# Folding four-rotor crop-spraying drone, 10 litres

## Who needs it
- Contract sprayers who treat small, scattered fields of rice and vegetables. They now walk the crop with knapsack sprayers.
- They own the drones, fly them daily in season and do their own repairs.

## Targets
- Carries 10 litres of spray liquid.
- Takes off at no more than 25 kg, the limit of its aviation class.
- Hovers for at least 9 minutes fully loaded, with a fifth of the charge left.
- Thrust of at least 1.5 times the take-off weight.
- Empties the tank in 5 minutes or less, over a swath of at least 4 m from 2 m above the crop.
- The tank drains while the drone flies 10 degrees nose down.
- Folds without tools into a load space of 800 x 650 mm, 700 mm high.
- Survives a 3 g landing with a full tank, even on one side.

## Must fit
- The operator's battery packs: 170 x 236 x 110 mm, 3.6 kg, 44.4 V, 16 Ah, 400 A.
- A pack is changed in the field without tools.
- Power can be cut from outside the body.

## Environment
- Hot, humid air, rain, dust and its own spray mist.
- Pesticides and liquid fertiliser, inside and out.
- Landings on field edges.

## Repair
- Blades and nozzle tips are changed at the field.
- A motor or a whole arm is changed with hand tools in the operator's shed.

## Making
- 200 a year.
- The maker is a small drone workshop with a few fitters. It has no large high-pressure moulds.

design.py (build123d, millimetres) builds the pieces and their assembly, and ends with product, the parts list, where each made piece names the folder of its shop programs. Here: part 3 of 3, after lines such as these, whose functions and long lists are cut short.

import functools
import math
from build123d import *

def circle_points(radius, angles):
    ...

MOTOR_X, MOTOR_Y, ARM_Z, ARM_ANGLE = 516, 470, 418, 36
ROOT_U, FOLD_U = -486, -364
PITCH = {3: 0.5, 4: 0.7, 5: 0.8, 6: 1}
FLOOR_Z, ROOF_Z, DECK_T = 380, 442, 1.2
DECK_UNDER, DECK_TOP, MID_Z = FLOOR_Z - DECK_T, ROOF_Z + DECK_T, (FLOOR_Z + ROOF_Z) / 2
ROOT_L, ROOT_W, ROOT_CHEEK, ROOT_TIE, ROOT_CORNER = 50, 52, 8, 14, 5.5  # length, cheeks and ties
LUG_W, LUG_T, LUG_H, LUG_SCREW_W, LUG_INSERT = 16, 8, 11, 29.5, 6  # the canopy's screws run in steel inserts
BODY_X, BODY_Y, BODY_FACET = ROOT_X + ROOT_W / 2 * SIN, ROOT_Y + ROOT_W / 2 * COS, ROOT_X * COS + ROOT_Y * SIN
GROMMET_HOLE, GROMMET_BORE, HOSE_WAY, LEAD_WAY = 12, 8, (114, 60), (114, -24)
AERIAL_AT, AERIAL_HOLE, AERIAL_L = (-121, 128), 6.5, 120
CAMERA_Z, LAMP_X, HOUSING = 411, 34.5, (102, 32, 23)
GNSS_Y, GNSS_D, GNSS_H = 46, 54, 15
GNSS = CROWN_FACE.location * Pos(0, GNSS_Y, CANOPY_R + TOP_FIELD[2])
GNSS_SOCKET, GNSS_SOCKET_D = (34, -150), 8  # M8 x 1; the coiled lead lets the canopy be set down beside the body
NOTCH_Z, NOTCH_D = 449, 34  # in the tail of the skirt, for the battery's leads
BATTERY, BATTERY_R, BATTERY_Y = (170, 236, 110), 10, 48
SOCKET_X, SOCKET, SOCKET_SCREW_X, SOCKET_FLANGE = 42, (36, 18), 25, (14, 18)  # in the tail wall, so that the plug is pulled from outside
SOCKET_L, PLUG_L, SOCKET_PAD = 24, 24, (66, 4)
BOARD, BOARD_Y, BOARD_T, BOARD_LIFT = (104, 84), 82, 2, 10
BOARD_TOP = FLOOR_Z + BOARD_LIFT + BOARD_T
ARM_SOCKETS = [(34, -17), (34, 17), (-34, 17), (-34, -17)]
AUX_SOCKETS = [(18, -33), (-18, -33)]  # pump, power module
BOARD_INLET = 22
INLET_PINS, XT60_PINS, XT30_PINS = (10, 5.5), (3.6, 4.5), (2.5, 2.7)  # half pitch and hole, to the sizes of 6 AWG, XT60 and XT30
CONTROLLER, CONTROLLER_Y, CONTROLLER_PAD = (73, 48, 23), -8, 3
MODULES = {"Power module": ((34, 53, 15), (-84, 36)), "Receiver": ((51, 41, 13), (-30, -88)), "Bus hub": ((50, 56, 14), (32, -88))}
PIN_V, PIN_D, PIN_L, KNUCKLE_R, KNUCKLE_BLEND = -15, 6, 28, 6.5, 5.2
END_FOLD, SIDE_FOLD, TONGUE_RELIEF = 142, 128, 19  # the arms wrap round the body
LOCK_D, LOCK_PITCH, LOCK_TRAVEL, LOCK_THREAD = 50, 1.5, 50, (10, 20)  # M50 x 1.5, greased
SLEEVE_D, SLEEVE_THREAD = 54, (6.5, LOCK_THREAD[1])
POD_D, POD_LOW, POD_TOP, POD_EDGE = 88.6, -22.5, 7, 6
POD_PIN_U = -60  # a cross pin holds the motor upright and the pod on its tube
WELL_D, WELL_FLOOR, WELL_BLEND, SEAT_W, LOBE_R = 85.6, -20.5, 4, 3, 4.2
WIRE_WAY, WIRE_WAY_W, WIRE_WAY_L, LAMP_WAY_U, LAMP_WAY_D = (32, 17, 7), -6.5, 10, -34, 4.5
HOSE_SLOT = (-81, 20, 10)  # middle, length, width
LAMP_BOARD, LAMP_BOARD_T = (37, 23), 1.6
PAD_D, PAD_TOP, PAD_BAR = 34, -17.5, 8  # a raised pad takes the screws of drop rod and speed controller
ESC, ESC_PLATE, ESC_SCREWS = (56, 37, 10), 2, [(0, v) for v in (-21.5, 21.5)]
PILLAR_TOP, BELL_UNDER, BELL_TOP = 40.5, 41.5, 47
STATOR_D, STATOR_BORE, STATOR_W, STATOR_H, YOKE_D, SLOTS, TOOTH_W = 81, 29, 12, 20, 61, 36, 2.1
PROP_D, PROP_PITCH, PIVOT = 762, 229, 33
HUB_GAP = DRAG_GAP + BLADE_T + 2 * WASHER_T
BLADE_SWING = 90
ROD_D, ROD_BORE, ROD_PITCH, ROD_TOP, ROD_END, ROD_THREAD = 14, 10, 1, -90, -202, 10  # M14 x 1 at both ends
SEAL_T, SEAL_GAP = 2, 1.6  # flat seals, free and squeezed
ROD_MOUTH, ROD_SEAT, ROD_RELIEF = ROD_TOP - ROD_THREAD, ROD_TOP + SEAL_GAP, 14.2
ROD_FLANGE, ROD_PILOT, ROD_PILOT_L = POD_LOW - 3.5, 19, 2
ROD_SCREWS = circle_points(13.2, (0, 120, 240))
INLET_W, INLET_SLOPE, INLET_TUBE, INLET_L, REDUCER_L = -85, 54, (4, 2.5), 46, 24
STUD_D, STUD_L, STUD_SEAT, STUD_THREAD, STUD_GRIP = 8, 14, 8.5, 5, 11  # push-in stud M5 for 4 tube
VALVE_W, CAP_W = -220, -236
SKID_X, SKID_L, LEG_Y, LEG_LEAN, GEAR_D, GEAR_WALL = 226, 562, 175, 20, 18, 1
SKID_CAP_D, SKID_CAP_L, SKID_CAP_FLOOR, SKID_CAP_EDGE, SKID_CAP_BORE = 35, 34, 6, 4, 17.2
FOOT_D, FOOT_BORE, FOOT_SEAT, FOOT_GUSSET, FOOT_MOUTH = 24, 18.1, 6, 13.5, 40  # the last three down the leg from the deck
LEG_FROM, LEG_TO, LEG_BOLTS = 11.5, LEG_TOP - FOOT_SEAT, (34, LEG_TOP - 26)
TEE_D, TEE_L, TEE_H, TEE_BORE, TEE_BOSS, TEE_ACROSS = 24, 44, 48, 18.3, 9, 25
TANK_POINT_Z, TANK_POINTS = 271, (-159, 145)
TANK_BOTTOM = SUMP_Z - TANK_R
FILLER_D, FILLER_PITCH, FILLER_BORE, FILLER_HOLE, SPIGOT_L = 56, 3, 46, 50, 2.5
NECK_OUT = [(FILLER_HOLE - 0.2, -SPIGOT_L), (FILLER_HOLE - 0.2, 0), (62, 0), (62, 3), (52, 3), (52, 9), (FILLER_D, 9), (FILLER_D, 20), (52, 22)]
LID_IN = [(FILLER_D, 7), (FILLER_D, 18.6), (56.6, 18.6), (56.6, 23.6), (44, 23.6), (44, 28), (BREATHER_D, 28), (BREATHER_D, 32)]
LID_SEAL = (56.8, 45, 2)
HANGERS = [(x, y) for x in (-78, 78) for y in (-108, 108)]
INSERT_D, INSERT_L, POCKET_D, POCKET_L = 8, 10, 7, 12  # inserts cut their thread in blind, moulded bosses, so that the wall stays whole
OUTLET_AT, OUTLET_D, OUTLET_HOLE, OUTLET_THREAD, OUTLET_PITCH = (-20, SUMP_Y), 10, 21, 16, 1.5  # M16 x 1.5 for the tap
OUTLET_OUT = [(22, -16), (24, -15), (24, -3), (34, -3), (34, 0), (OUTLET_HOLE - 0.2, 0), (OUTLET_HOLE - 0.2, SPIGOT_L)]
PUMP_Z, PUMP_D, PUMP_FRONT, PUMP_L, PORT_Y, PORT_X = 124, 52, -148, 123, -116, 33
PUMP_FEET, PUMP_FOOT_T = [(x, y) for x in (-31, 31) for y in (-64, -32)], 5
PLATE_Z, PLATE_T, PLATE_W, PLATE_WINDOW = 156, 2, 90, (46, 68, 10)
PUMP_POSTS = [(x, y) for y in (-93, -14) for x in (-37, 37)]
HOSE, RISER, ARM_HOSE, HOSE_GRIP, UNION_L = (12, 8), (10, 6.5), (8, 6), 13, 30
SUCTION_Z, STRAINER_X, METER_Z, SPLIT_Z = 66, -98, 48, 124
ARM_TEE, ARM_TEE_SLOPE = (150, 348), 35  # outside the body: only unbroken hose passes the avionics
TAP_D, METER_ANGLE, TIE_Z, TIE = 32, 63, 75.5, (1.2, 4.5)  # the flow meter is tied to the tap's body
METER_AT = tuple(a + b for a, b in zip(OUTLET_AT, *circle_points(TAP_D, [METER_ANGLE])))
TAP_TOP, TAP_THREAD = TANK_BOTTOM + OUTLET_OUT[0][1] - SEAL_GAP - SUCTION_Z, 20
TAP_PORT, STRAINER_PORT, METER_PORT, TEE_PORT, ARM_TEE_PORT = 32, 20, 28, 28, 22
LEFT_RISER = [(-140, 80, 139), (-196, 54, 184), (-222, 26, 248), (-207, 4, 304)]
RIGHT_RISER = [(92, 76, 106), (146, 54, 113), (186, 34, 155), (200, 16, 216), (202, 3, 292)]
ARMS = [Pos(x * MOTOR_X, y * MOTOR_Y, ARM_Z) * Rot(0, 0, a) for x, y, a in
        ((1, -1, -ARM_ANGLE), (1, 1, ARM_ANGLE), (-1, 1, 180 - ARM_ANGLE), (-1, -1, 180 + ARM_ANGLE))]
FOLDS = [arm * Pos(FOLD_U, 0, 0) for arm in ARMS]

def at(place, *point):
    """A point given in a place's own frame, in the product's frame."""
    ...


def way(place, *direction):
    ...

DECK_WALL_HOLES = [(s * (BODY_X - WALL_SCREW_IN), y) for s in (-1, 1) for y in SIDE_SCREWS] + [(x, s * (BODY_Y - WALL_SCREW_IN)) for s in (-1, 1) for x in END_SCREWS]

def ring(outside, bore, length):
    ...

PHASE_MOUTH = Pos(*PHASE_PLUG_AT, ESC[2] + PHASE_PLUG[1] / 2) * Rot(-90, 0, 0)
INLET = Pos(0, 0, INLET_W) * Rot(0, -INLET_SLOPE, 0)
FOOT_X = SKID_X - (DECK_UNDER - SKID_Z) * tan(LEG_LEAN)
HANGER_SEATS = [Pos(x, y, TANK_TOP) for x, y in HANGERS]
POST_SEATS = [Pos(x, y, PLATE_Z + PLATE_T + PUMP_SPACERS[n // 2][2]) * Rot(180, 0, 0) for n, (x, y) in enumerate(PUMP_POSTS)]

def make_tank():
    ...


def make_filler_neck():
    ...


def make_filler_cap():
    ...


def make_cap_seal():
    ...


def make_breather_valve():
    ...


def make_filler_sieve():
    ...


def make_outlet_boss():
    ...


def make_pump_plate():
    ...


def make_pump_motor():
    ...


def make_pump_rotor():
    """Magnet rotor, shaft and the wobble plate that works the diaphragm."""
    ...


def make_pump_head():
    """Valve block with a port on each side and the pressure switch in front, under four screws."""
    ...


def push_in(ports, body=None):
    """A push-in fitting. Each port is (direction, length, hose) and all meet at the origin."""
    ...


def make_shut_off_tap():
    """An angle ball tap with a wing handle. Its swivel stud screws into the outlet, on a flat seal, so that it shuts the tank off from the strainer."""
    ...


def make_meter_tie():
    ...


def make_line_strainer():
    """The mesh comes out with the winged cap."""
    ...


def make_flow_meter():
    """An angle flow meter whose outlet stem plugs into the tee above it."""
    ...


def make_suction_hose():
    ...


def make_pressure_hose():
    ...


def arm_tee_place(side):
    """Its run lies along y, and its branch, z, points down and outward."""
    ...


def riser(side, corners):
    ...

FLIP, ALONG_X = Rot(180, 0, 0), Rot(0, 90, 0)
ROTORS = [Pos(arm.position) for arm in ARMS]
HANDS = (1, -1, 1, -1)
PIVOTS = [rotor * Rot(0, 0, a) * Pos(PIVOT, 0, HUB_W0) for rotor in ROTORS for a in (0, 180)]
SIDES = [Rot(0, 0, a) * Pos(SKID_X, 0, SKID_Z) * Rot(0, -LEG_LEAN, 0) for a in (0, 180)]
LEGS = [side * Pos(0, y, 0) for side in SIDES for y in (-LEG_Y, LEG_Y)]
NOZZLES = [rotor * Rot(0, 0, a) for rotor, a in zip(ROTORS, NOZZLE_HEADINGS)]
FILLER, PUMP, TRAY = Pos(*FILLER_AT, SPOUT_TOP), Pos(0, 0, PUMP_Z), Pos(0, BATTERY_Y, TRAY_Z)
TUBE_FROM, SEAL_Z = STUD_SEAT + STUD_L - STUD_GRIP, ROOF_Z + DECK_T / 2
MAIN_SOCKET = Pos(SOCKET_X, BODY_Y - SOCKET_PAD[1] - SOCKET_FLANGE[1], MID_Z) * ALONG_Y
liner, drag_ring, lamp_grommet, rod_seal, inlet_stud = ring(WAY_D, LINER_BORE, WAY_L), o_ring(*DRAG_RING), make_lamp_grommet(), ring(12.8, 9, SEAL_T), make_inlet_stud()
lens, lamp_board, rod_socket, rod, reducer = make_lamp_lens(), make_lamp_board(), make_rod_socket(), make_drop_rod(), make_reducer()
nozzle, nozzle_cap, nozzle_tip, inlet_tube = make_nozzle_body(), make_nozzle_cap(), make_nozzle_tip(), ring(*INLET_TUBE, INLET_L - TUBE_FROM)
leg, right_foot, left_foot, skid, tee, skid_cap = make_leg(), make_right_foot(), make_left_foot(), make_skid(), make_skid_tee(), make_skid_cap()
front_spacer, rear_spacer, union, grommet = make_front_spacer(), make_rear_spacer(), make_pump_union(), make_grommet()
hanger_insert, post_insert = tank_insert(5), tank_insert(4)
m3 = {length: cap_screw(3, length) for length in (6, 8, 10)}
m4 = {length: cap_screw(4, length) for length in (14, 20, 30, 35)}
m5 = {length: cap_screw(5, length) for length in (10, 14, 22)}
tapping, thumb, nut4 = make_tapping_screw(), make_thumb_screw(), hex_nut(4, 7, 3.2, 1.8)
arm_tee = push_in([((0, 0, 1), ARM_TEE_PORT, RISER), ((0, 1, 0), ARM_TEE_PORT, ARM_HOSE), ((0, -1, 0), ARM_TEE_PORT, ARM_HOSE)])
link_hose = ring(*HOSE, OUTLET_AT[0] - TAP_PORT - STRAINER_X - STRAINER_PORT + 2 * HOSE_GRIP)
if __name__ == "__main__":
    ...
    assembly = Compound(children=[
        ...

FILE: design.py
        *[arm * Pos(u, v, ROD_FLANGE) * FLIP * m3[8] for arm in ARMS for u, v in ROD_SCREWS],  # Rod screw
        *[arm * Pos(0, 0, ROD_END) * rod for arm in ARMS],  # Drop rod
        *[arm * Pos(0, 0, w) * rod_seal for arm in ARMS for w in (ROD_SEAT - SEAL_T, ROD_END - SEAL_GAP)],  # Rod seal
        *[arm * INLET * Pos(0, 0, STUD_SEAT) * inlet_stud for arm in ARMS],  # Inlet stud
        *[arm * INLET * Pos(0, 0, TUBE_FROM) * inlet_tube for arm in ARMS],  # Inlet tube
        *[arm * INLET * Pos(0, 0, INLET_L - 10) * reducer for arm in ARMS],  # Reducer
        *[place * nozzle for place in NOZZLES],  # Nozzle body
        *[place * Pos(0, 0, CAP_W) * Rot(0, 0, 180) * nozzle_cap for place in NOZZLES],  # Nozzle cap
        *[rotor * Pos(0, 0, CAP_W) * nozzle_tip for rotor in ROTORS],  # Nozzle tip
        *[Rot(0, 0, a) * Pos(FOOT_X, -LEG_Y, DECK_UNDER) * left_foot for a in (0, 180)],  # Left foot
        *[Rot(0, 0, a) * Pos(FOOT_X, LEG_Y, DECK_UNDER) * right_foot for a in (0, 180)],  # Right foot
        *[place * leg for place in LEGS],  # Leg
        *[place * tee for place in LEGS],  # Skid tee
        *[side * skid for side in SIDES],  # Skid
        *[side * Rot(a, 0, 0) * Pos(0, 0, -SKID_L / 2 - SKID_CAP_FLOOR) * skid_cap for side in SIDES for a in (-90, 90)],  # Skid cap
        *[place * Pos(0, 0, LEG_BOLTS[1]) * Rot(a, 0, 0) * Pos(0, 0, FOOT_D / 2) * m4[30] for place, a in zip(LEGS, (90, -90) * 2)],  # Leg bolt
        *[place * Pos(0, 0, LEG_BOLTS[1]) * Rot(-a, 0, 0) * Pos(0, 0, FOOT_D / 2) * nut4 for place, a in zip(LEGS, (90, -90) * 2)],  # Leg nut
        *[place * Pos(TEE_ACROSS / 2, 0, s) * ALONG_X * m4[30] for place in LEGS for s in (0, LEG_BOLTS[0])],  # Tee bolt
        *[place * Pos(-TEE_ACROSS / 2, 0, s) * Rot(0, -90, 0) * nut4 for place in LEGS for s in (0, LEG_BOLTS[0])],  # Tee nut
        Pos() * make_tank(),  # Tank-1
        *[seat * hanger_insert for seat in HANGER_SEATS],  # Hanger insert
        *[Pos(x, y, FLOOR_Z) * m5[14] for x, y in HANGERS],  # Hanger screw
        FILLER * make_filler_neck(),  # Filler neck-1
        FILLER * make_filler_sieve(),  # Filler sieve-1
        FILLER * make_filler_cap(),  # Filler cap-1
        FILLER * Pos(0, 0, LID_IN[3][1] - LID_SEAL[2]) * make_cap_seal(),  # Cap seal-1
        FILLER * make_breather_valve(),  # Breather valve-1
        Pos(*OUTLET_AT, TANK_BOTTOM) * make_outlet_boss(),  # Outlet boss-1
        Pos(*OUTLET_AT, SUCTION_Z + TAP_TOP) * ring(22, OUTLET_THREAD, SEAL_T),  # Outlet seal-1
        *[seat * post_insert for seat in POST_SEATS],  # Post insert
        *[Pos(x, y, PLATE_Z + PLATE_T) * front_spacer for x, y in PUMP_POSTS[:2]],  # Front spacer
        *[Pos(x, y, PLATE_Z + PLATE_T) * rear_spacer for x, y in PUMP_POSTS[2:]],  # Rear spacer
        *[Pos(x, y, PLATE_Z) * FLIP * m4[35] for x, y in PUMP_POSTS[:2]],  # Front post screw
        *[Pos(x, y, PLATE_Z) * FLIP * m4[20] for x, y in PUMP_POSTS[2:]],  # Rear post screw
        Pos(0, 0, PLATE_Z) * make_pump_plate(),  # Pump plate-1
        *[Pos(x, y, PLATE_Z - PUMP_FOOT_T) * FLIP * m4[14] for x, y in PUMP_FEET],  # Pump screw
        *[Pos(x, y, PLATE_Z + PLATE_T) * nut4 for x, y in PUMP_FEET],  # Pump nut
        PUMP * make_pump_motor(),  # Pump motor-1
        PUMP * make_pump_rotor(),  # Pump rotor-1
        PUMP * make_pump_head(),  # Pump head-1
        *[PUMP * Pos(s * PORT_X, PORT_Y) * Rot(0, s * 90, 0) * union for s in (-1, 1)],  # Pump union
        Pos(*OUTLET_AT, SUCTION_Z) * make_shut_off_tap(),  # Shut-off tap-1
        Pos(STRAINER_X + STRAINER_PORT - HOSE_GRIP, OUTLET_AT[1], SUCTION_Z) * ALONG_X * link_hose,  # Link hose-1
        Pos(STRAINER_X, OUTLET_AT[1], SUCTION_Z) * make_line_strainer(),  # Line strainer-1
        Pos() * make_suction_hose(),  # Suction hose-1
        Pos() * make_pressure_hose(),  # Pressure hose-1
        Pos(*METER_AT, METER_Z) * make_flow_meter(),  # Flow meter-1
        Pos(*OUTLET_AT, TIE_Z) * Rot(0, 0, METER_ANGLE) * Pos(TAP_D / 2, 0) * make_meter_tie(),  # Meter tie-1
        Pos(*METER_AT, SPLIT_Z) * push_in([((0, 0, -1), TEE_PORT, HOSE), ((1, 0, 0), TEE_PORT, RISER), ((-1, 0, 0), TEE_PORT, RISER)]),  # Main tee-1
        Pos() * riser(-1, LEFT_RISER),  # Left riser-1
        Pos() * riser(1, RIGHT_RISER),  # Right riser-1
        *[arm_tee_place(side) * arm_tee for side in (-1, 1)],  # Arm tee
    ])

    # ------------------------------------------------------------ pieces
    def made(folder, material, finish, **more):
        return {"folder": folder, "material": material, "finish": finish, **more}

    def bought(name, finish, grams, **more):
        return {"bought": name, "finish": finish, "grams": grams, **more}

    def standard(name):
        return {"bought": name, "finish": "stainless steel", "material": "stainless steel 304"}

    def thread(male, d, pitch, start, end):
        """From one point to another, or between two heights on the z axis."""
        start, end = ([0, 0, p] if isinstance(p, (int, float)) else list(p) for p in (start, end))
        return {"male": male, "d": d, "pitch": pitch, "from": start, "to": end}

    ALU, BLACK, PLASTIC, BLUE = "aluminium 6061-T6", "black anodised", "black plastic", "#1868d8 plastic"
    STATOR, PUMP_UNIT = "wound stator 81 x 20, 100 rpm/V, 44.4 V 47 A, sealed in epoxy, with thermistor", "brushless motor with diaphragm pump, 44.4 V 60 W, 5 L/min, 0.35 MPa, IP67"
    NOZZLE_UNIT = "110 degree flat fan nozzle with anti-drip valve, 0.6 L/min at 0.3 MPa"
    CROSS_PINS = bought("glass fibre rod 5, cut to 43", PLASTIC, 1.7, material="glass fibre")
    LINERS = bought("rubber bush 21 x 24 x 12.5", "black rubber", 1.5, material="rubber EPDM")
    FOAM_STRIP = "self-adhesive EPDM foam strip 5 x 5"

    def tubing(size, grams, finish=BLUE):
        return bought(f"polyurethane hose {size[0]} x {size[1]}", finish, grams, material="TPU", tube=size[0])

    pieces = {
        "Lower deck": made("lower_deck", ALU, BLACK),
        "Upper deck": made("upper_deck", ALU, BLACK),
        "Side wall": made("side_wall", "ASA", PLASTIC),
        "Nose wall": made("nose_wall", "ASA", PLASTIC),
        "Tail wall": made("tail_wall", "ASA", PLASTIC),
        "Camera housing": made("camera_housing", "ASA", PLASTIC),
        "Canopy": made("canopy", "ASA", "#ee0c1c plastic"),
        "Battery tray": made("battery_tray", "aluminium 5052-H32", "aluminium"),
        "Battery pad": made("battery_pad", "foam", "dark grey foam"),
        "Controller pad": made("controller_pad", "foam", "dark grey foam"),
        "Power board": made("power_board", "FR4", "green"),
        "Deck pillar": made("deck_pillar", ALU, "aluminium"),
        "Root block": made("root_block", ALU, BLACK),
        "End fork": made("end_fork", ALU, BLACK),
        "Side fork": made("side_fork", ALU, BLACK),
        "Tongue": made("tongue", ALU, BLACK, threads=[thread(True, LOCK_D, LOCK_PITCH, *[(u, 0, 0) for u in LOCK_THREAD[::-1]])]),
        "Lock sleeve": made("lock_sleeve", ALU, BLACK, threads=[thread(False, LOCK_D, LOCK_PITCH, *SLEEVE_THREAD[::-1])]),
        "Pod": made("pod", ALU, BLACK),
        "Stator carrier": made("stator_carrier", ALU, BLACK),
        "Motor shaft": made("motor_shaft", "stainless steel 303", "stainless steel"),
        "Bearing spacer": made("bearing_spacer", ALU, "aluminium"),
        "Bell": made("bell", ALU, BLACK),
        "Rotor can": made("rotor_can", "mild steel S235", "black paint"),
        "Hub": made("hub", ALU, BLACK),
        "Hub strap": made("hub_strap", ALU, BLACK),
        "Blade bush": made("blade_bush", "stainless steel 303", "stainless steel"),
        "Lamp board": made("lamp_board", "FR4", "white"),
        "Lamp lens": made("lamp_lens", "PC", "#d4f79a plastic"),
        "Rod socket": made("rod_socket", ALU, BLACK, threads=[thread(False, ROD_D, ROD_PITCH, ROD_MOUTH, ROD_TOP)]),
        "Drop rod": made("drop_rod", ALU, BLACK, threads=[thread(True, ROD_D, ROD_PITCH, 0, ROD_THREAD), thread(True, ROD_D, ROD_PITCH, ROD_TOP - ROD_END, ROD_TOP - ROD_END - ROD_THREAD)]),
        "Left foot": made("left_foot", ALU, BLACK),
        "Right foot": made("right_foot", ALU, BLACK),
        "Leg": made("leg", "aluminium 7075-T6", BLACK),
        "Skid": made("skid", "aluminium 7075-T6", BLACK),
        "Skid tee": made("skid_tee", "PA6-GF30", PLASTIC),
        "Skid cap": made("skid_cap", "rubber EPDM", "black rubber"),
        "Tank": made("tank", "HDPE", "#ebe7dc plastic"),
        "Filler neck": made("filler_neck", "HDPE", "#ebe7dc plastic", threads=[thread(True, FILLER_D, FILLER_PITCH, NECK_OUT[-1][1], NECK_OUT[-3][1])]),
        "Filler cap": made("filler_cap", "HDPE", PLASTIC, threads=[thread(False, FILLER_D, FILLER_PITCH, LID_IN[0][1], LID_IN[1][1])]),
        "Cap seal": made("cap_seal", "rubber FKM", "black rubber"),
        "Outlet boss": made("outlet_boss", "HDPE", "#ebe7dc plastic", threads=[thread(False, OUTLET_THREAD, OUTLET_PITCH, OUTLET_OUT[0][1], SPIGOT_L)]),
        "Front spacer": made("front_spacer", ALU, BLACK),
        "Rear spacer": made("rear_spacer", ALU, BLACK),
        "Pump plate": made("pump_plate", ALU, BLACK),
        "Root tube": bought("carbon fibre tube 40 x 37 with a glass outer ply, cut to length", "#1c1d20 plastic", 38, material="carbon fibre"),
        "Arm tube": bought("carbon fibre tube 40 x 37 with a glass outer ply, cut and slotted", "#1c1d20 plastic", 83, material="carbon fibre"),
        "Stator core": bought(STATOR, "dark grey steel", 245),
        "Winding": bought(STATOR, "copper", 123),  # with 7 of epoxy, and 1 of thermistor and lead
        "Magnet ring": bought("42-pole neodymium magnet ring 85.9 x 81.8 x 20", "nickel", 72),
        "Speed controller": bought("potted field-oriented speed controller 44.4 V 100 A with current sensor, thermistor input, CAN, MR60 socket and 5 V lamp output", PLASTIC, 60),
        "Phase plug": bought("MR60 three-pole plug 60 A", "#e8b81c plastic", 5),
        "Bearing outer ring": {"bought": "BEARING 6901"},
        "Bearing inner ring": {"bought": "BEARING 6901"},
        "Shim": bought("shim ring 12 x 15.6 x 1", "steel", 0.6, material="spring steel"),
        "Shaft washer": bought("ISO 7093 washer M5", "stainless steel", 1.5, material="stainless steel 304"),
        "Blade washer": bought("nylon friction washer 8.2 x 22 x 1", "white plastic", 0.4, material="PA6"),
        "Blade CCW": bought("folding propeller blade 762 x 229, carbon-filled nylon, anticlockwise", "#55585e plastic", 45),
        "Blade CW": bought("folding propeller blade 762 x 229, carbon-filled nylon, clockwise", "#55585e plastic", 45),
        "Lock ring": {"bought": "ORING 44x1.5", "material": "rubber NBR"},
        "Fold washer": bought("rubber washer 6.2 x 13 x 2, 70 Shore A", "black rubber", 0.25, material="rubber EPDM"),
        "Canopy washer": bought("rubber washer 4 x 9 x 1.5", "black rubber", 0.1, material="rubber EPDM"),
        "Lug insert": bought("threaded insert M4 x M6 x 8", "stainless steel", 0.9, material="stainless steel 304", threads=[thread(False, 4, 0.7, LUG_T, 0), thread(True, LUG_INSERT, 1, 0, LUG_T)]),
        **{name: bought(f"self-tapping insert M{d} x {INSERT_D} x {INSERT_L} for plastics", "stainless steel", grams, material="stainless steel 316",
                        threads=[thread(False, d, PITCH[d], 0, -INSERT_L), thread(True, INSERT_D, -1.25, 0, -INSERT_L)]) for name, d, grams in (("Hanger insert", 5, 2.3), ("Post insert", 4, 2.9))},
        "Root pin": bought("glass fibre rod 5, cut to 60", PLASTIC, 2.4, material="glass fibre"),
        "Drag ring": {"bought": "ORING 14x2", "material": "rubber NBR"},
        "Hinge pin": bought("ISO 8734 dowel pin 6 x 28, hardened stainless steel", "stainless steel", 6.1, material="stainless steel 420"),
        "Fork liner": LINERS,
        "Tongue liner": LINERS,
        "Lamp grommet": bought("sealing grommet 2 x 4.5 x 2", "black rubber", 0.1, material="rubber EPDM"),
        "Rod seal": bought("flat seal 9 x 12.8 x 2", "black rubber", 0.2, material="rubber FKM"),
        "Outlet seal": bought("flat seal 16 x 22 x 2", "black rubber", 0.7, material="rubber FKM"),
        "Breather valve": bought("snap-in duckbill valve for a 6 hole", "black rubber", 0.4, material="rubber FKM"),
        "Meter tie": bought("cable tie 4.5 x 200", PLASTIC, 1.2, material="PA6"),
        "Inlet stud": bought("push-in stud M5 with gasket for 4 tube", "stainless steel", 3.5, material="stainless steel 316", threads=[thread(True, 5, 0.8, 0, -STUD_THREAD)]),
        "Inlet tube": bought("rigid nylon tube 4 x 2.5", "white plastic", 0.3, material="PA6"),
        "Reducer": bought("push-in reducer 8 to 4", PLASTIC, 2, material="acetal (POM)"),
        "Nozzle body": bought(NOZZLE_UNIT, PLASTIC, 22, material="PP", threads=[thread(False, ROD_D, ROD_PITCH, ROD_END + ROD_THREAD, ROD_END)]),
        "Nozzle cap": bought(NOZZLE_UNIT, "#1f9e2c plastic", 4.5, material="PP"),
        "Nozzle tip": bought(NOZZLE_UNIT, "#1f9e2c plastic", 1.5, material="PP"),
        "Pump motor": bought(PUMP_UNIT, BLACK, 190),
        "Pump rotor": bought(PUMP_UNIT, "steel", 85),
        "Pump head": bought(PUMP_UNIT, PLASTIC, 115, material="PA6", threads=[thread(False, 14, 1.5, (s * PORT_X, PORT_Y, 0), (s * (PORT_X - 10), PORT_Y, 0)) for s in (-1, 1)]),
        "Pump union": bought("push-in stud union M14 x 1.5 for 12 hose", PLASTIC, 8, material="acetal (POM)", threads=[thread(True, 14, 1.5, 0, -8)]),
        "Shut-off tap": bought("angle ball tap, swivel stud M16 x 1.5 to 12 hose", PLASTIC, 42, material="PP", threads=[thread(True, OUTLET_THREAD, OUTLET_PITCH, TAP_TOP, TAP_TOP + TAP_THREAD)]),
        "Line strainer": bought("push-in line strainer, 50 mesh, for 12 hose", PLASTIC, 22, material="PP"),
        "Flow meter": bought("Hall flow meter 5 V, 0.3 to 6 L/min", PLASTIC, 38, material="acetal (POM)"),
        "Main tee": bought("push-in tee 10-12-10", PLASTIC, 16, material="acetal (POM)"),
        "Arm tee": bought("push-in tee 8-10-8", PLASTIC, 11, material="acetal (POM)"),
        "Link hose": tubing(HOSE, 3),
        "Suction hose": tubing(HOSE, 32),
        "Pressure hose": tubing(HOSE, 35),
        "Left riser": tubing(RISER, 25),
        "Right riser": tubing(RISER, 25),
        "Filler sieve": bought("filler sieve 48 x 56, 30 mesh", "white plastic", 9, material="PP"),
        "Battery": bought("lithium polymer pack 12S 44.4 V 16 Ah 25C with protection and thermistor", "#2a2d33 plastic", 3600),
        "Battery strap": bought("hook-and-loop strap 25 x 800 with a buckle", "#d8641c plastic", 19, material="fabric"),
        "Battery socket": bought("QS12 anti-spark panel socket 250 A with shrouded pins", PLASTIC, 42, threads=[thread(False, 3, 0.5, *[(x, 0, z) for z in SOCKET_FLANGE[::-1]]) for x in (-SOCKET_SCREW_X, SOCKET_SCREW_X)]),
        "Battery plug": bought("QS12 anti-spark plug 250 A with sleeve contacts", PLASTIC, 38),
        "Arm socket": bought("XT60 socket 60 A", "#e8b81c plastic", 4),
        "Arm plug": bought("XT60 plug 60 A", "#e8b81c plastic", 4),
        "Branch socket": bought("XT30 socket 15 A", "#e8b81c plastic", 1),
        "Branch plug": bought("XT30 plug 15 A", "#e8b81c plastic", 1),
        "Flight controller": bought("flight controller 5 V 3 W with gyroscopes, accelerometers and barometer", BLACK, 87),
        "Power module": bought("power module 44.4 V to 5 V 3 A", BLACK, 41),
        "Receiver": bought("12-channel 2.4 GHz receiver 5 V", "dark grey plastic", 26),
        "Bus hub": bought("CAN bus hub 5 V", BLACK, 40),
        "Satellite unit": bought("satellite receiver and compass 5 V", PLASTIC, 45, threads=[thread(False, 4, 0.7, 0, -8)]),
        "Satellite socket": bought("four-pole panel socket M8 x 1", "nickel", 4, threads=[thread(True, GNSS_SOCKET_D, 1, 0, -9), thread(True, GNSS_SOCKET_D, 1, 2, 10)]),
        "Satellite plug": bought("four-pole cable plug M8 x 1", PLASTIC, 6, threads=[thread(False, GNSS_SOCKET_D, 1, 2, 10)]),
        "Camera": bought("720p camera 5 V 180 mA", PLASTIC, 15.6),
        "Headlamp": bought("white LED lamp 5 V 1 W", "#fffbe0 plastic", 8),
        "Aerial": bought("2.4 GHz whip aerial with SMA bulkhead", PLASTIC, 11, threads=[thread(True, AERIAL_HOLE, 0.7, 0, 10)]),
        "Aerial nut": bought("SMA bulkhead nut", "brass", 0.45, threads=[thread(False, AERIAL_HOLE, 0.7, 0, 2.5)]),
        "Grommet": bought("grommet 8 x 12 x 1.2", "black rubber", 0.6, material="rubber EPDM"),
        **{name: bought(FOAM_STRIP, "black foam", grams, material="foam") for name, grams in (("Side seal", 1.2), ("Nose seal", 0.8), ("Long tail seal", 0.5), ("Short tail seal", 0.2))},
        "Board spacer": bought("hexagon spacer M3 x 10, tapped through", "brass", 1.6, material="brass C360", threads=[thread(False, 3, 0.5, 0, BOARD_LIFT)]),
        "Tray spacer": bought("spacer washer 4.3 x 12 x 3", "aluminium", 0.8, material=ALU),
        "Canopy screw": bought("knurled thumb screw M4 x 10", "stainless steel", 4, material="stainless steel 304", threads=[thread(True, 4, 0.7, 0, -10)]),
        **{name: CROSS_PINS for name in ("Fork pin", "Tongue pin", "Pod pin")},
        **{name: standard(size) for size, names in {
            "TAPPING 2.9x9.5": ("Wall screw", "Housing screw"), "ISO7380 M4x8": ("Satellite screw", "Pillar screw", "Upper root screw"), "ISO7380 M4x12": ("Tray screw",),
            "ISO4762 M3x6": ("Controller screw", "Board screw", "Spacer screw"), "ISO4762 M3x8": ("Lens screw", "Rod screw", "Socket screw"), "ISO4762 M3x10": ("Hub screw", "Motor screw"),
            "ISO4762 M4x14": ("Lower root screw", "Clamp screw", "Pump screw"), "ISO4762 M4x20": ("Rear post screw",), "ISO4762 M4x30": ("Leg bolt", "Tee bolt"), "ISO4762 M4x35": ("Front post screw",),
            "ISO4762 M5x10": ("Shaft screw",), "ISO4762 M5x14": ("Hanger screw",), "ISO4762 M5x22": ("Blade bolt",),
            "ISO10511 M4": ("Leg nut", "Tee nut", "Pump nut"), "ISO4035 M8x1": ("Satellite nut",)}.items() for name in names},
    }

    # ------------------------------------------------------------ bodies, joins and joints
    FOUR = range(4)

    def of(k, name, each=1):
        """The copies of a piece that belong to arm, leg or blade k."""
        return [f"{name}-{k * each + n + 1}" for n in range(each)]

    def every(name, count):
        return of(0, name, count)

    def one(k, name):
        return f"{name}-{k + 1}"

    def fork_of(k):
        return one(k // 2, "Side fork" if k % 2 else "End fork")

    def foot_of(k):
        return one(k // 2, "Right foot" if k % 2 else "Left foot")

    def blade_of(b):
        return one(b // 4 * 2 + b % 2, "Blade CCW" if HANDS[b // 2] > 0 else "Blade CW")

    ON_ARM = {"Tongue": 1, "Tongue pin": 1, "Arm tube": 1, "Pod": 1, "Pod pin": 1, "Clamp screw": 4, "Speed controller": 1, "Controller screw": 2, "Phase plug": 1, "Stator carrier": 1, "Motor screw": 4,
              "Stator core": 1, "Winding": 1, "Bearing outer ring": 2, "Lamp board": 1, "Lamp lens": 1, "Lens screw": 2, "Rod socket": 1, "Rod screw": 3,
              "Drop rod": 1, "Rod seal": 2, "Inlet stud": 1, "Inlet tube": 1, "Reducer": 1, "Nozzle body": 1, "Nozzle cap": 1, "Nozzle tip": 1, "Tongue liner": 1, "Lamp grommet": 1}
    ON_ROTOR = {"Bearing inner ring": 2, "Bearing spacer": 1, "Shim": 1, "Motor shaft": 1, "Shaft washer": 1, "Shaft screw": 1, "Bell": 1, "Rotor can": 1,
                "Magnet ring": 1, "Hub": 1, "Hub screw": 4, "Hub strap": 1, "Blade bush": 2, "Drag ring": 2, "Blade washer": 4, "Blade bolt": 2}
    bodies = {"frame": ["Lower deck-1"], "pump rotor": ["Pump rotor-1"], "filler cap": ["Filler cap-1", "Cap seal-1", "Breather valve-1"]}
    # Neck and outlet are spin-welded to the tank.
    # A pod's clamp screws are tightened in turn to 0.8 N m, which leaves the slit open.
    joins = [
        ["Controller pad-1", "Lower deck-1", "glue"], ["Flight controller-1", "Controller pad-1", "glue"], ["Battery pad-1", "Battery tray-1", "glue"],
        *[[f"{name}-1", "Lower deck-1", "glue"] for name in MODULES], ["Battery plug-1", "Battery socket-1", "press"],
        *[[copy, "Battery-1", "tie"] for copy in every("Battery strap", 2)], *[[copy, "Battery tray-1", "tie"] for copy in every("Battery strap", 2)],
        *[[copy, "Canopy-1", "glue"] for copy in ("Satellite unit-1", *every("Side seal", 2), "Nose seal-1", "Long tail seal-1", "Short tail seal-1")],
        ["Meter tie-1", "Shut-off tap-1", "tie"], ["Meter tie-1", "Flow meter-1", "tie"],
                *[[one(n, f"{kind} socket"), "Power board-1", "solder"] for kind, count in (("Arm", 4), ("Branch", 2)) for n in range(count)],
        *[[one(n, f"{kind} plug"), one(n, f"{kind} socket"), "press"] for kind, count in (("Arm", 4), ("Branch", 2)) for n in range(count)],
        ["Filler neck-1", "Tank-1", "weld"], ["Outlet boss-1", "Tank-1", "weld"], ["Cap seal-1", "Filler cap-1", "press"], ["Breather valve-1", "Filler cap-1", "snap"],
        *[[a + "-1", b, "press"] for a, ends in {
            "Link hose": ("Line strainer-1", "Shut-off tap-1"), "Suction hose": ("Line strainer-1", "Pump union-1"), "Pressure hose": ("Pump union-2", "Flow meter-1"),
            "Flow meter": ("Main tee-1",), "Left riser": ("Main tee-1", "Arm tee-1"), "Right riser": ("Main tee-1", "Arm tee-2")}.items() for b in ends],
    ]
    joints = [
        {"name": "pump", "type": "hinge", "on": "frame", "moves": "pump rotor", "at": [0, -56, PUMP_Z], "axis": [0, 1, 0]},
        {"name": "filler", "type": "screw", "on": "frame", "moves": "filler cap", "at": at(FILLER, 0, 0, 15), "axis": [0, 0, 1], "pitch": FILLER_PITCH, "range": [0, 1800], "comes_out": True},
    ]
    stops = []
    drives = [{"joint": "pump", "by": ["Pump motor-1", "Pump rotor-1"], "rated": 0.15, "peak": 0.3, "speed": 18000}]
    FOLD_ANGLES = (END_FOLD, SIDE_FOLD) * 2
    UNLOCKED = LOCK_TRAVEL / LOCK_PITCH * 360
    # For transport each hub stands across its arm, and both blades lie along the arm.
    STOWED = {}
    for k, heading in enumerate((-ARM_ANGLE, ARM_ANGLE, 180 - ARM_ANGLE, 180 + ARM_ANGLE)):
        STOWED |= {f"rotor {k + 1}": (heading + 90) % 360, f"blade {2 * k + 1}": BLADE_SWING, f"blade {2 * k + 2}": -BLADE_SWING}
    for k, (arm, fold) in enumerate(zip(ARMS, FOLDS)):
        n, (lower, upper) = k + 1, of(k, "Bearing outer ring", 2)
        bodies[f"arm {n}"] = [copy for name, each in ON_ARM.items() for copy in of(k, name, each)]
        bodies[f"rotor {n}"] = [copy for name, each in ON_ROTOR.items() for copy in of(k, name, each)]
        bodies[f"sleeve {n}"] = [one(k, "Lock sleeve"), one(k, "Lock ring")]
        joins += [[one(k, a), one(k, b), how] for a, b, how in (
            ("Root tube", "Root block", "glue"), ("Root pin", "Root block", "glue"), ("Arm tube", "Tongue", "glue"), ("Tongue pin", "Tongue", "glue"),
            ("Pod", "Arm tube", "clamp"), ("Stator core", "Stator carrier", "glue"), ("Motor shaft", "Bell", "press"),
            ("Rotor can", "Bell", "glue"), ("Magnet ring", "Rotor can", "glue"), ("Inlet tube", "Inlet stud", "press"), ("Reducer", "Inlet tube", "press"),
            ("Pod pin", "Pod", "glue"), ("Shaft screw", "Motor shaft", "glue"), ("Tongue liner", "Tongue", "glue"), ("Lamp grommet", "Pod", "press"),
            ("Drop rod", "Rod socket", "glue"), ("Lug insert", "Root block", "glue"), ("Phase plug", "Speed controller", "press"))]
        joins += [[copy, one(k, into), "glue"] for name, each, into in (("Motor screw", 4, "Stator carrier"), ("Hub screw", 4, "Bell"), ("Blade bolt", 2, "Hub")) for copy in of(k, name, each)]
        joins += [[one(k, "Root tube"), fork_of(k), "glue"], [one(k, "Fork liner"), fork_of(k), "glue"], [one(k, "Fork pin"), fork_of(k), "glue"], [one(k, "Hinge pin"), fork_of(k), "press"],
                  [lower, one(k, "Stator carrier"), "press"], [upper, one(k, "Stator carrier"), "press"], [one(k, "Skid cap"), one(k // 2, "Skid"), "press"]]
        joints += [
            {"name": f"lock {n}", "type": "screw", "on": "frame", "moves": f"sleeve {n}", "at": at(fold, 0, 0, 0), "axis": way(fold, -1, 0, 0), "pitch": LOCK_PITCH,
             "range": [0, UNLOCKED], "comes_out": True, "holds_by": [one(k, "Lock ring"), fork_of(k)]},
            {"name": f"fold {n}", "type": "hinge", "on": "frame", "moves": f"arm {n}", "at": at(fold, 0, PIN_V, 0), "axis": [0, 0, -1], "range": [0, FOLD_ANGLES[k]],
             "after": {f"lock {n}": UNLOCKED, **STOWED}, "holds_by": [one(2 * k, "Fold washer"), one(k, "Tongue")]},
            {"name": f"rotor {n}", "type": "hinge", "on": f"arm {n}", "moves": f"rotor {n}", "at": at(arm, 0, 0, STATOR_W + STATOR_H / 2), "axis": [0, 0, 1]},
        ]
        stops += [{"joint": f"fold {n}", "at": angle, "between": [one(k, "Tongue"), fork_of(k)]} for angle in (0, FOLD_ANGLES[k])]
        drives.append({"joint": f"rotor {n}", "by": [one(k, "Stator core"), one(k, "Magnet ring")], "rated": 2.4, "peak": 4.5, "speed": 26640})
        for b in (2 * k, 2 * k + 1):
            bodies[f"blade {b + 1}"] = [blade_of(b)]
            joints.append({"name": f"blade {b + 1}", "type": "hinge", "on": f"rotor {n}", "moves": f"blade {b + 1}", "at": at(PIVOTS[b], 0, 0, HUB_GAP / 2), "axis": [0, 0, 1],
                           "range": [-BLADE_SWING, BLADE_SWING], "holds_by": [one(2 * b + 1, "Blade washer"), blade_of(b)]})
            stops += [{"joint": f"blade {b + 1}", "at": angle, "between": [blade_of(b), one(k, "Hub")]} for angle in (-BLADE_SWING, BLADE_SWING)]

    # ------------------------------------------------------------ cables and the hoses that pass the folds
    # 44.4 V: battery (16 Ah, 400 A) - its own protection - anti-spark plug (250 A) - two 6 AWG leads - power board (220 A).
    #   The plug is the isolator. It stands outside, in the tail, and goes in last, when the canopy is shut.
    #   Socket and board are soldered to their leads on the bench, and go in and out as one.
    #   70 A in hover and 188 A, 8.3 kW, at full throttle: thrust is (188 / 70) ^ (2 / 3) = 1.9 times the take-off weight.
    #   Rotors 1 to 4: XT60 - two 12 AWG leads - speed controller (100 A) - MR60 - three phases - winding (47 A peak). No brake, no encoder.
    #   Pump: 5 A fuse - XT30 - white lead, which also carries its pulse-width signal from the flight controller.
    #   Power module: 2 A fuse - XT30.
    # 5 V, 3 A: power module - flight controller - receiver (camera, headlamps, aerial) and bus hub (satellite unit, flow meter).
    # 5 V, 0.1 A: each speed controller - its pod lamp.
    # Throttle: flight controller - one four-core lead in each arm. Each speed controller limits its own current and reports it, with its winding's temperature,
    # on that lead's CAN pair, and the flight controller counts the charge. The radio disarms the motors.
    # In each arm tube the leads and the hose make two loose turns; a folded arm draws out 55 of their 70 of slack
    def cable(d, finish, *points, body="frame"):
        return {"d": d, "finish": finish, "through": [[body, list(p), list(Vector(heading).normalized())] for p, heading in points]}

    def placed(place, *points):
        return [(at(place, *p), way(place, *heading)) for p, heading in points]

    X, Y, Z, BACK_X, BACK_Y, BACK_Z = (1, 0, 0), (0, 1, 0), (0, 0, 1), (-1, 0, 0), (0, -1, 0), (0, 0, -1)
    RED, DARK, GREY = "red rubber", "black rubber", "grey rubber"
    PLUG_TOP, PORT_Z, ESC_W = BOARD_TOP + 26, FLOOR_Z + CONTROLLER_PAD + CONTROLLER[2] / 2, PAD_TOP + ESC[2] / 2
    COIL_U, COIL_R, COIL_PITCH, COIL_TURNS, HOSE_LANE, HOSE_BEND = -290, 13, 75, 2, (6.8, -5.5), 26

    def coil(lane):
        """Points and headings of a helix that starts beside a lane."""
        start = 1.4 * math.degrees(math.atan2(lane[1], lane[0])) - 30
        rim = circle_points(COIL_R, [start - 90 * n for n in range(4 * COIL_TURNS + 1)])
        return [((COIL_U + n * COIL_PITCH / 4, v, w), (COIL_PITCH / math.tau, w, -v)) for n, (v, w) in enumerate(rim)]

    cables = []
    for k, arm in enumerate(ARMS):
        sx, sy = (math.copysign(1, p) for p in at(arm, 0, 0, 0)[:2])
        px, py = ARM_SOCKETS[k][0], BOARD_Y + ARM_SOCKETS[k][1]

        def along_arm(d, finish, lane, in_body, in_pod):
            lead = cable(d, finish, *in_body, *placed(arm, *[((u, *lane), X) for u in (ROOT_U - ROOT_L - 4, FOLD_U - 40)]))
            lead["through"] += cable(d, finish, *placed(arm, ((FOLD_U + 40, *lane), X), *coil(lane), *in_pod), body=f"arm {k + 1}")["through"]
            return lead

        for finish, lane, pole, side in ((RED, (5.2, 6), -XT60_PINS[0], 1), (DARK, (9.8, 4.2), XT60_PINS[0], -1)):
            aft = [((px + pole + 4 * sx, py + 16, 432), (0.4 * sx, 1, 0)), ((sx * 54, 139, 427 - pole), (0.6 * sx, 0.8, -0.1))]
            forward = [((px + pole, py - 18, 432), BACK_Y), ((px + pole + 4 * sx, -90, 427 - 1.6 * pole), BACK_Y)]
            to_esc = [((-108, 8 + 3 * side, 3 * side - 1), X), ((POD_PIN_U, 7 * side, -7), X), ((-ESC[0] / 2, 10 * side, ESC_W), X)]
            cables.append(along_arm(4.5, finish, lane, [((px + pole, py, PLUG_TOP), Z), *(aft if sy > 0 else forward)], to_esc))
        signal = [((sx * (CONTROLLER[0] / 2 - 4), CONTROLLER_Y + 14 * sy, PORT_Z), (sx, 0, 0)), ((sx * 54, CONTROLLER_Y + 34 * sy, 412), (0, sy, 0.4)), ((sx * 54, sy * 112, 419), (0, sy, 0))]
        cables.append(along_arm(3, GREY, (12.6, -0.2), signal, [((-108, 3, -11), X), ((-84, 7, -8), X), ((-56, 0, -11), X), ((-ESC[0] / 2, 0, ESC_W), X)]))
        entry = arm * Pos(ROOT_U - ROOT_L - 4, HOSE_LANE[0] - sx * sy * HOSE_BEND, HOSE_LANE[1])
        feed = [*placed(arm_tee_place(sx), ((0, sy * ARM_TEE_PORT, 0), (0, sy, 0))), ((sx * 132, sy * 52, ARM_TEE[1] + 4), (-sx, 0.45 * sy, 0.45)),
                *[((sx * HOSE_WAY[0], sy * HOSE_WAY[1], z), Z) for z in (DECK_UNDER - 2, FLOOR_Z + 2)],
                *[point for a in (90, 45) for point in placed(entry * Rot(0, 0, sx * sy * a), ((0, sx * sy * HOSE_BEND, 0), X))]]
        to_rod = [((-112, -8, -8), (1, 0.2, 0)), ((HOSE_SLOT[0], 0, -21), (1, 0, -1.6)), *placed(INLET, ((0, 0, INLET_L + REDUCER_L - 10), BACK_Z))]
        cables.append(along_arm(ARM_HOSE[0], "#7fd890 rubber", HOSE_LANE, feed, to_rod))
        # the phases loop round their plug, so that the motor lifts 50 before it is unplugged
        for n in (-1, 0, 1):
            start = at(Pos(0, 0, PAD_TOP) * PHASE_MOUTH, 4 * n, 0, 12)
            loop = [(start, Y), ((26 + 2 * n, 16 - 2 * n, -4 - n), (1, 0, -0.1)), ((36, 6, -5 - 2.5 * n), (0, -1, -0.1)), ((34, -6 - 3 * n, -3 - 2 * n), (-0.3, -1, 0.6)),
                    ((*circle_points(31, [-26 - 7 * n])[0], STATOR_W - 3.5), Z)]
            cables.append(cable(2.5, DARK, *placed(arm, *loop), body=f"arm {k + 1}"))
        # the thermistor's lead passes under the phases
        sensor = [((20, ESC[1] / 2, ESC_W), Y), ((31, 20, ESC_W), (0.8, -0.6, 0)), ((38.5, 3, ESC_W), BACK_Y), ((33, -15, -8), (-0.5, -0.7, 0.5)), ((*circle_points(31, [-45])[0], STATOR_W - 3.5), Z)]
        cables.append(cable(2, GREY, *placed(arm, *sensor), body=f"arm {k + 1}"))
        cables.append(cable(2, RED, *placed(arm, ((-ESC[0] / 2, 4, ESC_W), BACK_X), ((LAMP_WAY_U, 0, WELL_FLOOR), BACK_Z), ((LAMP_WAY_U, 0, POD_LOW - LAMP_BOARD_T), BACK_Z)), body=f"arm {k + 1}"))
    PLUG_Y = at(MAIN_SOCKET, 0, 0, SOCKET_L + PLUG_L)[1]
    for finish, s in ((RED, -1), (DARK, 1)):
        pole = SOCKET_X + s * SOCKET[0] / 4.4
        cables += [cable(8, finish, ((SOCKET_X + 5 * s, BATTERY_Y + BATTERY[1] / 2, 470), Y), ((SOCKET_X + 5 * s, BODY_Y + 4, NOTCH_Z + 9), (0, 1, -0.1)), ((pole, PLUG_Y, MID_Z + 47), Y),
                         ((pole, PLUG_Y + 24, MID_Z + 24), BACK_Z), ((pole, PLUG_Y, MID_Z), BACK_Y)),
                   cable(8, finish, ((pole, MAIN_SOCKET.position.Y, MID_Z), BACK_Y), ((16 + s * INLET_PINS[0], 148, 417), (-0.7, -1, 0.15)), ((2 + s * INLET_PINS[0], 120, 415), (-0.2, -1, -0.45)),
                         ((s * INLET_PINS[0], BOARD_Y + BOARD_INLET, BOARD_TOP), BACK_Z))]
    AUX_TOP, AUX_Y, (LEAD_X, LEAD_Y) = BOARD_TOP + 19, BOARD_Y + AUX_SOCKETS[0][1], LEAD_WAY
    GNSS_COIL = [((2 * n - 36, y - 104, z + 505), (8 / math.tau, -z, y)) for n, (y, z) in enumerate(circle_points(14, range(90, 1891, 90)))]
    cables += [
        cable(5, "#e4e0c8 rubber", ((AUX_SOCKETS[0][0], AUX_Y, AUX_TOP), Z), ((36, 41, 427), (1, -0.4, 0)), ((96, 14, 420), (1, -1, -0.2)), ((LEAD_X + 1.3, LEAD_Y, 386), BACK_Z), ((LEAD_X + 1.3, LEAD_Y, 372), BACK_Z),
              ((130, -26, 338), (0.8, 0, -1)), ((174, -28, 264), (-0.1, 0, -1)), ((134, -26, 206), (-0.6, 0, -1)), ((106, -28, 164), (-1, 0, -0.9)), ((PUMP_D / 2, -36, PUMP_Z), (-1, 0, -0.3))),
        cable(2, GREY, ((20, CONTROLLER_Y + CONTROLLER[1] / 2, PORT_Z), Y), ((30, 29, 412), (0.5, 0.4, 1)), ((48, 33, 425), (1, -0.3, 0))),
        cable(4, RED, ((AUX_SOCKETS[1][0], AUX_Y, AUX_TOP), Z), ((-34, 46, 425), BACK_X), ((-70, 42, 420), (-1, 0, -0.4)), ((-84, 42, FLOOR_Z + MODULES["Power module"][0][2]), BACK_Z)),
        cable(3, DARK, ((-67, 16, 388), X), ((-54, 4, 390), (0.4, -1, 0)), ((4 - CONTROLLER[0] / 2, CONTROLLER_Y, PORT_Z), X)),
        cable(3, GREY, ((-24, CONTROLLER_Y - CONTROLLER[1] / 2, PORT_Z), BACK_Y), ((-28, -67.5, 387), BACK_Y)),
        cable(3, DARK, ((18, CONTROLLER_Y - CONTROLLER[1] / 2, PORT_Z), BACK_Y), ((18, -64, 387), BACK_Y)),
        cable(2, DARK, ((-55.5, -80, 387), BACK_X), ((-90, -44, 384), (-0.4, 1, 0)), ((-124, 56, 386), Y), ((-123, 112, 399), (0, 1, 0.3)), ((*AERIAL_AT, DECK_UNDER + 10), BACK_Z)),
        cable(3, DARK, ((0, -BODY_Y, CAMERA_Z), Y), ((-6, -170, 406), (-0.3, 1, -0.3)), ((-18, -108.5, 387), Y)),
        *[cable(2, DARK, ((s * LAMP_X, -BODY_Y, CAMERA_Z), Y), ((s * LAMP_X, 8 - BODY_Y, CAMERA_Z), Y), ((5 * s - 12, -150, 398), (-0.3, 1, -0.3)), ((5 * s - 18, -108.5, 387), Y)) for s in (-1, 1)],
        cable(3, DARK, (at(GNSS, 0, -GNSS_D / 2, -11), BACK_Y), ((-20, -68, 574), (-0.5, -1, -1)), ((-38, -84, 536), (0, -0.2, -1)), *GNSS_COIL,
              ((24, -134, 506), (0.6, -1, -0.8)), ((*GNSS_SOCKET, DECK_TOP + 30), BACK_Z)),
        cable(3, DARK, ((*GNSS_SOCKET, DECK_TOP - 9), BACK_Z), ((33, -146, 404), (0, 0.4, -1)), ((32, -112, 387), Y)),
        cable(2.5, DARK, ((METER_AT[0] + 16, METER_AT[1], METER_Z + 30), X), ((56, 106, 116), (0.5, 0, 1)), ((106, 96, 196), (0.3, -0.3, 1)), ((108, 20, 310), (0, -0.7, 1)), ((LEAD_X - 2.6, LEAD_Y, 372), Z),
              ((LEAD_X - 2.6, LEAD_Y, 386), Z), ((96, -40, 394), (-0.8, -1, -0.2)), ((57, -84, 387), BACK_X)),
    ]

    # ------------------------------------------------------------ order of assembly
    def put(copies, heading=None, travel=60):
        copies = [copies] if isinstance(copies, str) else copies
        return {"put": copies, "from": list(heading), "travel": travel} if heading else {"put": copies}

    def laid(copy, how="threaded"):
        return {"put": [copy], "in_place": how}

    def group(name, *steps):
        return {"group": name, "steps": list(steps)}

    def arm_steps(k):
        n, arm = k + 1, ARMS[k]
        out, inward, inlet = way(arm, *X), way(arm, *BACK_X), way(arm * INLET, *Z)
        bearing = [list(rings) for rings in zip(of(k, "Bearing outer ring", 2), of(k, "Bearing inner ring", 2))]
        mine, seals = functools.partial(of, k), of(k, "Rod seal", 2)
        return [
            group(f"bell {n}", put(mine("Bell")), put(mine("Motor shaft"), Z), put(mine("Rotor can"), BACK_Z), put(mine("Magnet ring"), BACK_Z), put(mine("Shim"), BACK_Z)),
            group(f"motor {n}", put(mine("Stator carrier")), put(bearing[0], BACK_Z, 20), put(mine("Bearing spacer"), Z), put(bearing[1], Z, 20), put(mine("Stator core") + mine("Winding"), Z),
                  put(f"@bell {n}", Z), put(mine("Shaft washer"), BACK_Z, 20), put(mine("Shaft screw"), BACK_Z, 20)),
            group(f"nozzle {n}", put(mine("Nozzle body") + mine("Nozzle cap") + mine("Nozzle tip")), put(seals[1], Z, 20)),
            group(f"rod {n}", put(mine("Rod socket")), put(seals[0], BACK_Z, 20), put(mine("Drop rod"), BACK_Z), put(mine("Inlet stud"), inlet, 20), put(mine("Inlet tube"), inlet, 20),
                  put(mine("Reducer"), inlet, 20)),
            group(f"pod {n}", put(mine("Pod")), put(mine("Speed controller") + mine("Lamp grommet"), Z), put(mine("Controller screw", 2), Z),
                  {"put": mine("Phase plug"), "path": [way(arm, 0, 7, 0), [0, 0, 30]]}, put(f"@motor {n}", Z), put(mine("Motor screw", 4), BACK_Z), put(mine("Lamp board"), BACK_Z),
                  put(mine("Lamp lens"), BACK_Z), put(mine("Lens screw", 2), BACK_Z), put(f"@rod {n}", BACK_Z), put(mine("Rod screw", 3), BACK_Z, 80), put(f"@nozzle {n}", BACK_Z)),
            group(f"sleeve {n}", put(mine("Lock sleeve")), put(mine("Lock ring"), inward, 20)),
            group(f"boom {n}", put(mine("Tongue")), put(fork_of(k), inward), put(mine("Fold washer", 2), way(arm, *BACK_Y), 20), put(mine("Hinge pin"), Z), put(mine("Fork liner"), inward, 90),
                  put(mine("Tongue liner"), out), put(f"@sleeve {n}", inward, 110), put(mine("Root tube"), inward), put(mine("Fork pin"), Z), put(mine("Root block"), inward), put(mine("Root pin"), Z, 80),
                  put(mine("Lug insert"), out, 15), put(mine("Arm tube"), out), put(mine("Tongue pin"), Z), put(f"@pod {n}", out), put(mine("Clamp screw", 4), Z), put(mine("Pod pin"), way(arm, *Y))),
            put(f"@boom {n}", Z, 120), put(foot_of(k), BACK_Z), put(mine("Lower root screw", 4), BACK_Z),
        ]

    def gear_steps(j):
        side, legs = SIDES[j], (2 * j, 2 * j + 1)
        ends = [way(side, *BACK_Y), way(side, *Y)]
        return [
            group(f"gear {j + 1}", put(one(j, "Skid")), *[put(one(k, "Skid tee"), end, 140) for k, end in zip(legs, ends)], put(of(j, "Leg", 2), way(side, *Z)),
                  put(of(j, "Tee bolt", 4), way(side, *X)), put(of(j, "Tee nut", 4), way(side, *BACK_X)), *[put(one(k, "Skid cap"), end) for k, end in zip(legs, ends)]),
            put(f"@gear {j + 1}", way(side, *BACK_Z)),
            *[put(one(k, "Leg bolt"), end, 40) for k, end in zip(legs, ends)], *[put(one(k, "Leg nut"), end, 15) for k, end in zip(legs, ends[::-1])],
        ]

    def propeller_steps(k):
        washers = of(k, "Blade washer", 4)
        return [put(copies, Z, 40) for copies in (of(k, "Hub"), of(k, "Hub screw", 4), of(k, "Blade bush", 2), of(k, "Drag ring", 2), washers[::2],
                                                  [blade_of(2 * k), blade_of(2 * k + 1)], washers[1::2], of(k, "Hub strap"), of(k, "Blade bolt", 2))]

    WALL_SCREWS = every("Wall screw", 2 * len(DECK_WALL_HOLES))
    order = [
        put("Lower deck-1"), put(every("Grommet", 5), Z, 15),
        group("board", put("Power board-1"), put(every("Arm socket", 4) + every("Branch socket", 2), Z)),
        put(every("Board spacer", 4) + every("Deck pillar", 4), Z), put(every("Spacer screw", 4) + every("Pillar screw", 4), BACK_Z), put("@board", Z), put(every("Board screw", 4), Z),
        put("Aerial-1", BACK_Z), put("Aerial nut-1", Z),
        *[step for k in FOUR for step in arm_steps(k)],
        put(every("Arm plug", 4) + every("Branch plug", 2), Z), put("Controller pad-1", Z), put(["Flight controller-1", *[f"{name}-1" for name in MODULES]], Z),
        group("nose", put("Camera housing-1"), put(["Camera-1", *every("Headlamp", 2)], Y), put("Nose wall-1", Y), put(every("Housing screw", 2), Y)),
        group("tail", put("Tail wall-1"), put("Battery socket-1", BACK_Y, 30), put(every("Socket screw", 2), Y, 20)),
        put("@nose", BACK_Y), put("@tail", Y), put("Side wall-1", X), put("Side wall-2", BACK_X), put(WALL_SCREWS[:len(DECK_WALL_HOLES)], BACK_Z),
        *gear_steps(0), *gear_steps(1),
        group("pump", put(["Pump motor-1", "Pump rotor-1", "Pump head-1"]), put("Pump union-1", BACK_X), put("Pump union-2", X), put("Pump plate-1", Z), put(every("Pump screw", 4), BACK_Z),
              put(every("Pump nut", 4), Z, 15)),
        group("tap", put("Shut-off tap-1"), put("Outlet seal-1", Z, 25)),
        group("tank", put("Tank-1"), put("Filler neck-1", Z), put("Outlet boss-1", BACK_Z), put(every("Hanger insert", 4), Z, 20), put(every("Post insert", 4), BACK_Z, 20),
              put(every("Front spacer", 2) + every("Rear spacer", 2), BACK_Z), put("@pump", BACK_Z), put(every("Front post screw", 2) + every("Rear post screw", 2), BACK_Z), put("@tap", BACK_Z)),
        put("@tank", BACK_Z, 400), put(every("Hanger screw", 4), Z, 80),
        put("Link hose-1", BACK_X, 20), put("Line strainer-1", BACK_X, 20), laid("Suction hose-1"), put("Flow meter-1", Y, 30), laid("Meter tie-1", "tied"), put("Main tee-1", Z, 15),
        laid("Pressure hose-1"), laid("Left riser-1"), laid("Right riser-1"), *[put(one(n, "Arm tee"), way(arm_tee_place(side), *BACK_Z), 15) for n, side in enumerate((-1, 1))],
        group("roof", put("Upper deck-1"), put("Satellite socket-1", Z, 20), put("Satellite nut-1", BACK_Z, 20)),
        put("@roof", Z), put(every("Upper root screw", 16) + WALL_SCREWS[len(DECK_WALL_HOLES):], Z),
        put([*every("Tray spacer", 4), "Satellite plug-1"], Z, 20),
        put("Battery tray-1", Z), put(every("Tray screw", 4), Z), put("Battery pad-1", Z), put("Battery-1", Z), laid("Battery strap-1", "tied"), laid("Battery strap-2", "tied"),
        put("Filler sieve-1", Z, 70), group("cap", put("Filler cap-1"), put("Cap seal-1", BACK_Z, 25), put("Breather valve-1", Z, 20)), put("@cap", Z, 25),
        group("canopy", put("Canopy-1"), put("Satellite unit-1", BACK_Z, 180), put("Satellite screw-1", way(GNSS, *Z)),
              put("Side seal-1", BACK_X, 20), put("Side seal-2", X, 20), put("Nose seal-1", Y, 20), put(["Long tail seal-1", "Short tail seal-1"], BACK_Y, 20)),
        put("@canopy", Z, 150),
        *[put(one(k, name), way(ARMS[k], *X), 15) for k in FOUR for name in ("Canopy washer", "Canopy screw")],
        *[step for k in FOUR for step in propeller_steps(k)],

        put("Battery plug-1", Y, 30),
    ]

    def spun(turns):
        return {f"rotor {k + 1}": HANDS[k] * 360 * turns for k in FOUR}

    LOCKS, FOLDED = {f"lock {k + 1}": UNLOCKED for k in FOUR}, {f"fold {k + 1}": FOLD_ANGLES[k] for k in FOUR}
    product = {
        "name": "Folding four-rotor crop spraying drone, 10 litres",
        "yearly": 200,
        "pieces": pieces, "bodies": bodies, "joins": joins, "joints": joints, "stops": stops, "drives": drives, "cables": cables, "order": order,
        "balances": True,
        "tools": [{"on": "Tank-1", "at": [0, 0, TANK_POINT_Z], "payload_kg": 10}],
        "carries": [{"on": ["Tank-1"], "newtons": 98}],
        "show": [
            {"light": True, "seconds": 0.3},
            {"move": {**spun(5), "pump": 1800}, "seconds": 2.7, "steady": True},
            {"move": {**STOWED, **{name: angle + STOWED[name] - 360 * (angle < 0) for name, angle in spun(5).items()}, **LOCKS}, "seconds": 1.2},
            {"move": FOLDED, "seconds": 1.8},
        ],
        "spec": {
            "grams": 15000,  # 25 kg at take-off less 10 litres of liquid: 14.5 kg of pieces, and 0.5 kg of leads and arm hoses
            "size": [2 * MOTOR_X + PROP_D, None, 630], "volts": 44.4, "watts": 4000,  # continuous; 8300 at full throttle
            "flows": [{"of": "water", "bar": 0, "in": [*OUTLET_AT, TANK_BOTTOM - 2], "out": [4 - PORT_X, PORT_Y, PUMP_Z], "bore": 6},
                      {"of": "water", "bar": 3.5, "in": [PORT_X - 4, PORT_Y, PUMP_Z], "out": [ARM_TEE[0], 6, ARM_TEE[1]], "bore": 4},
                      {"of": "water", "bar": 3.5, "in": at(ARMS[0] * INLET, 0, 0, INLET_L + 6), "out": at(ARMS[0], 0, 0, CAP_W - 20), "bore": 2.4}],
            "loads": [{"on": "Hub-2", "newtons": 132, "way": [0, 0, 1], "at": at(ARMS[1], 0, 0, BELL_TOP)}],  # full thrust, which each of the four arms bears alike
        },
    }
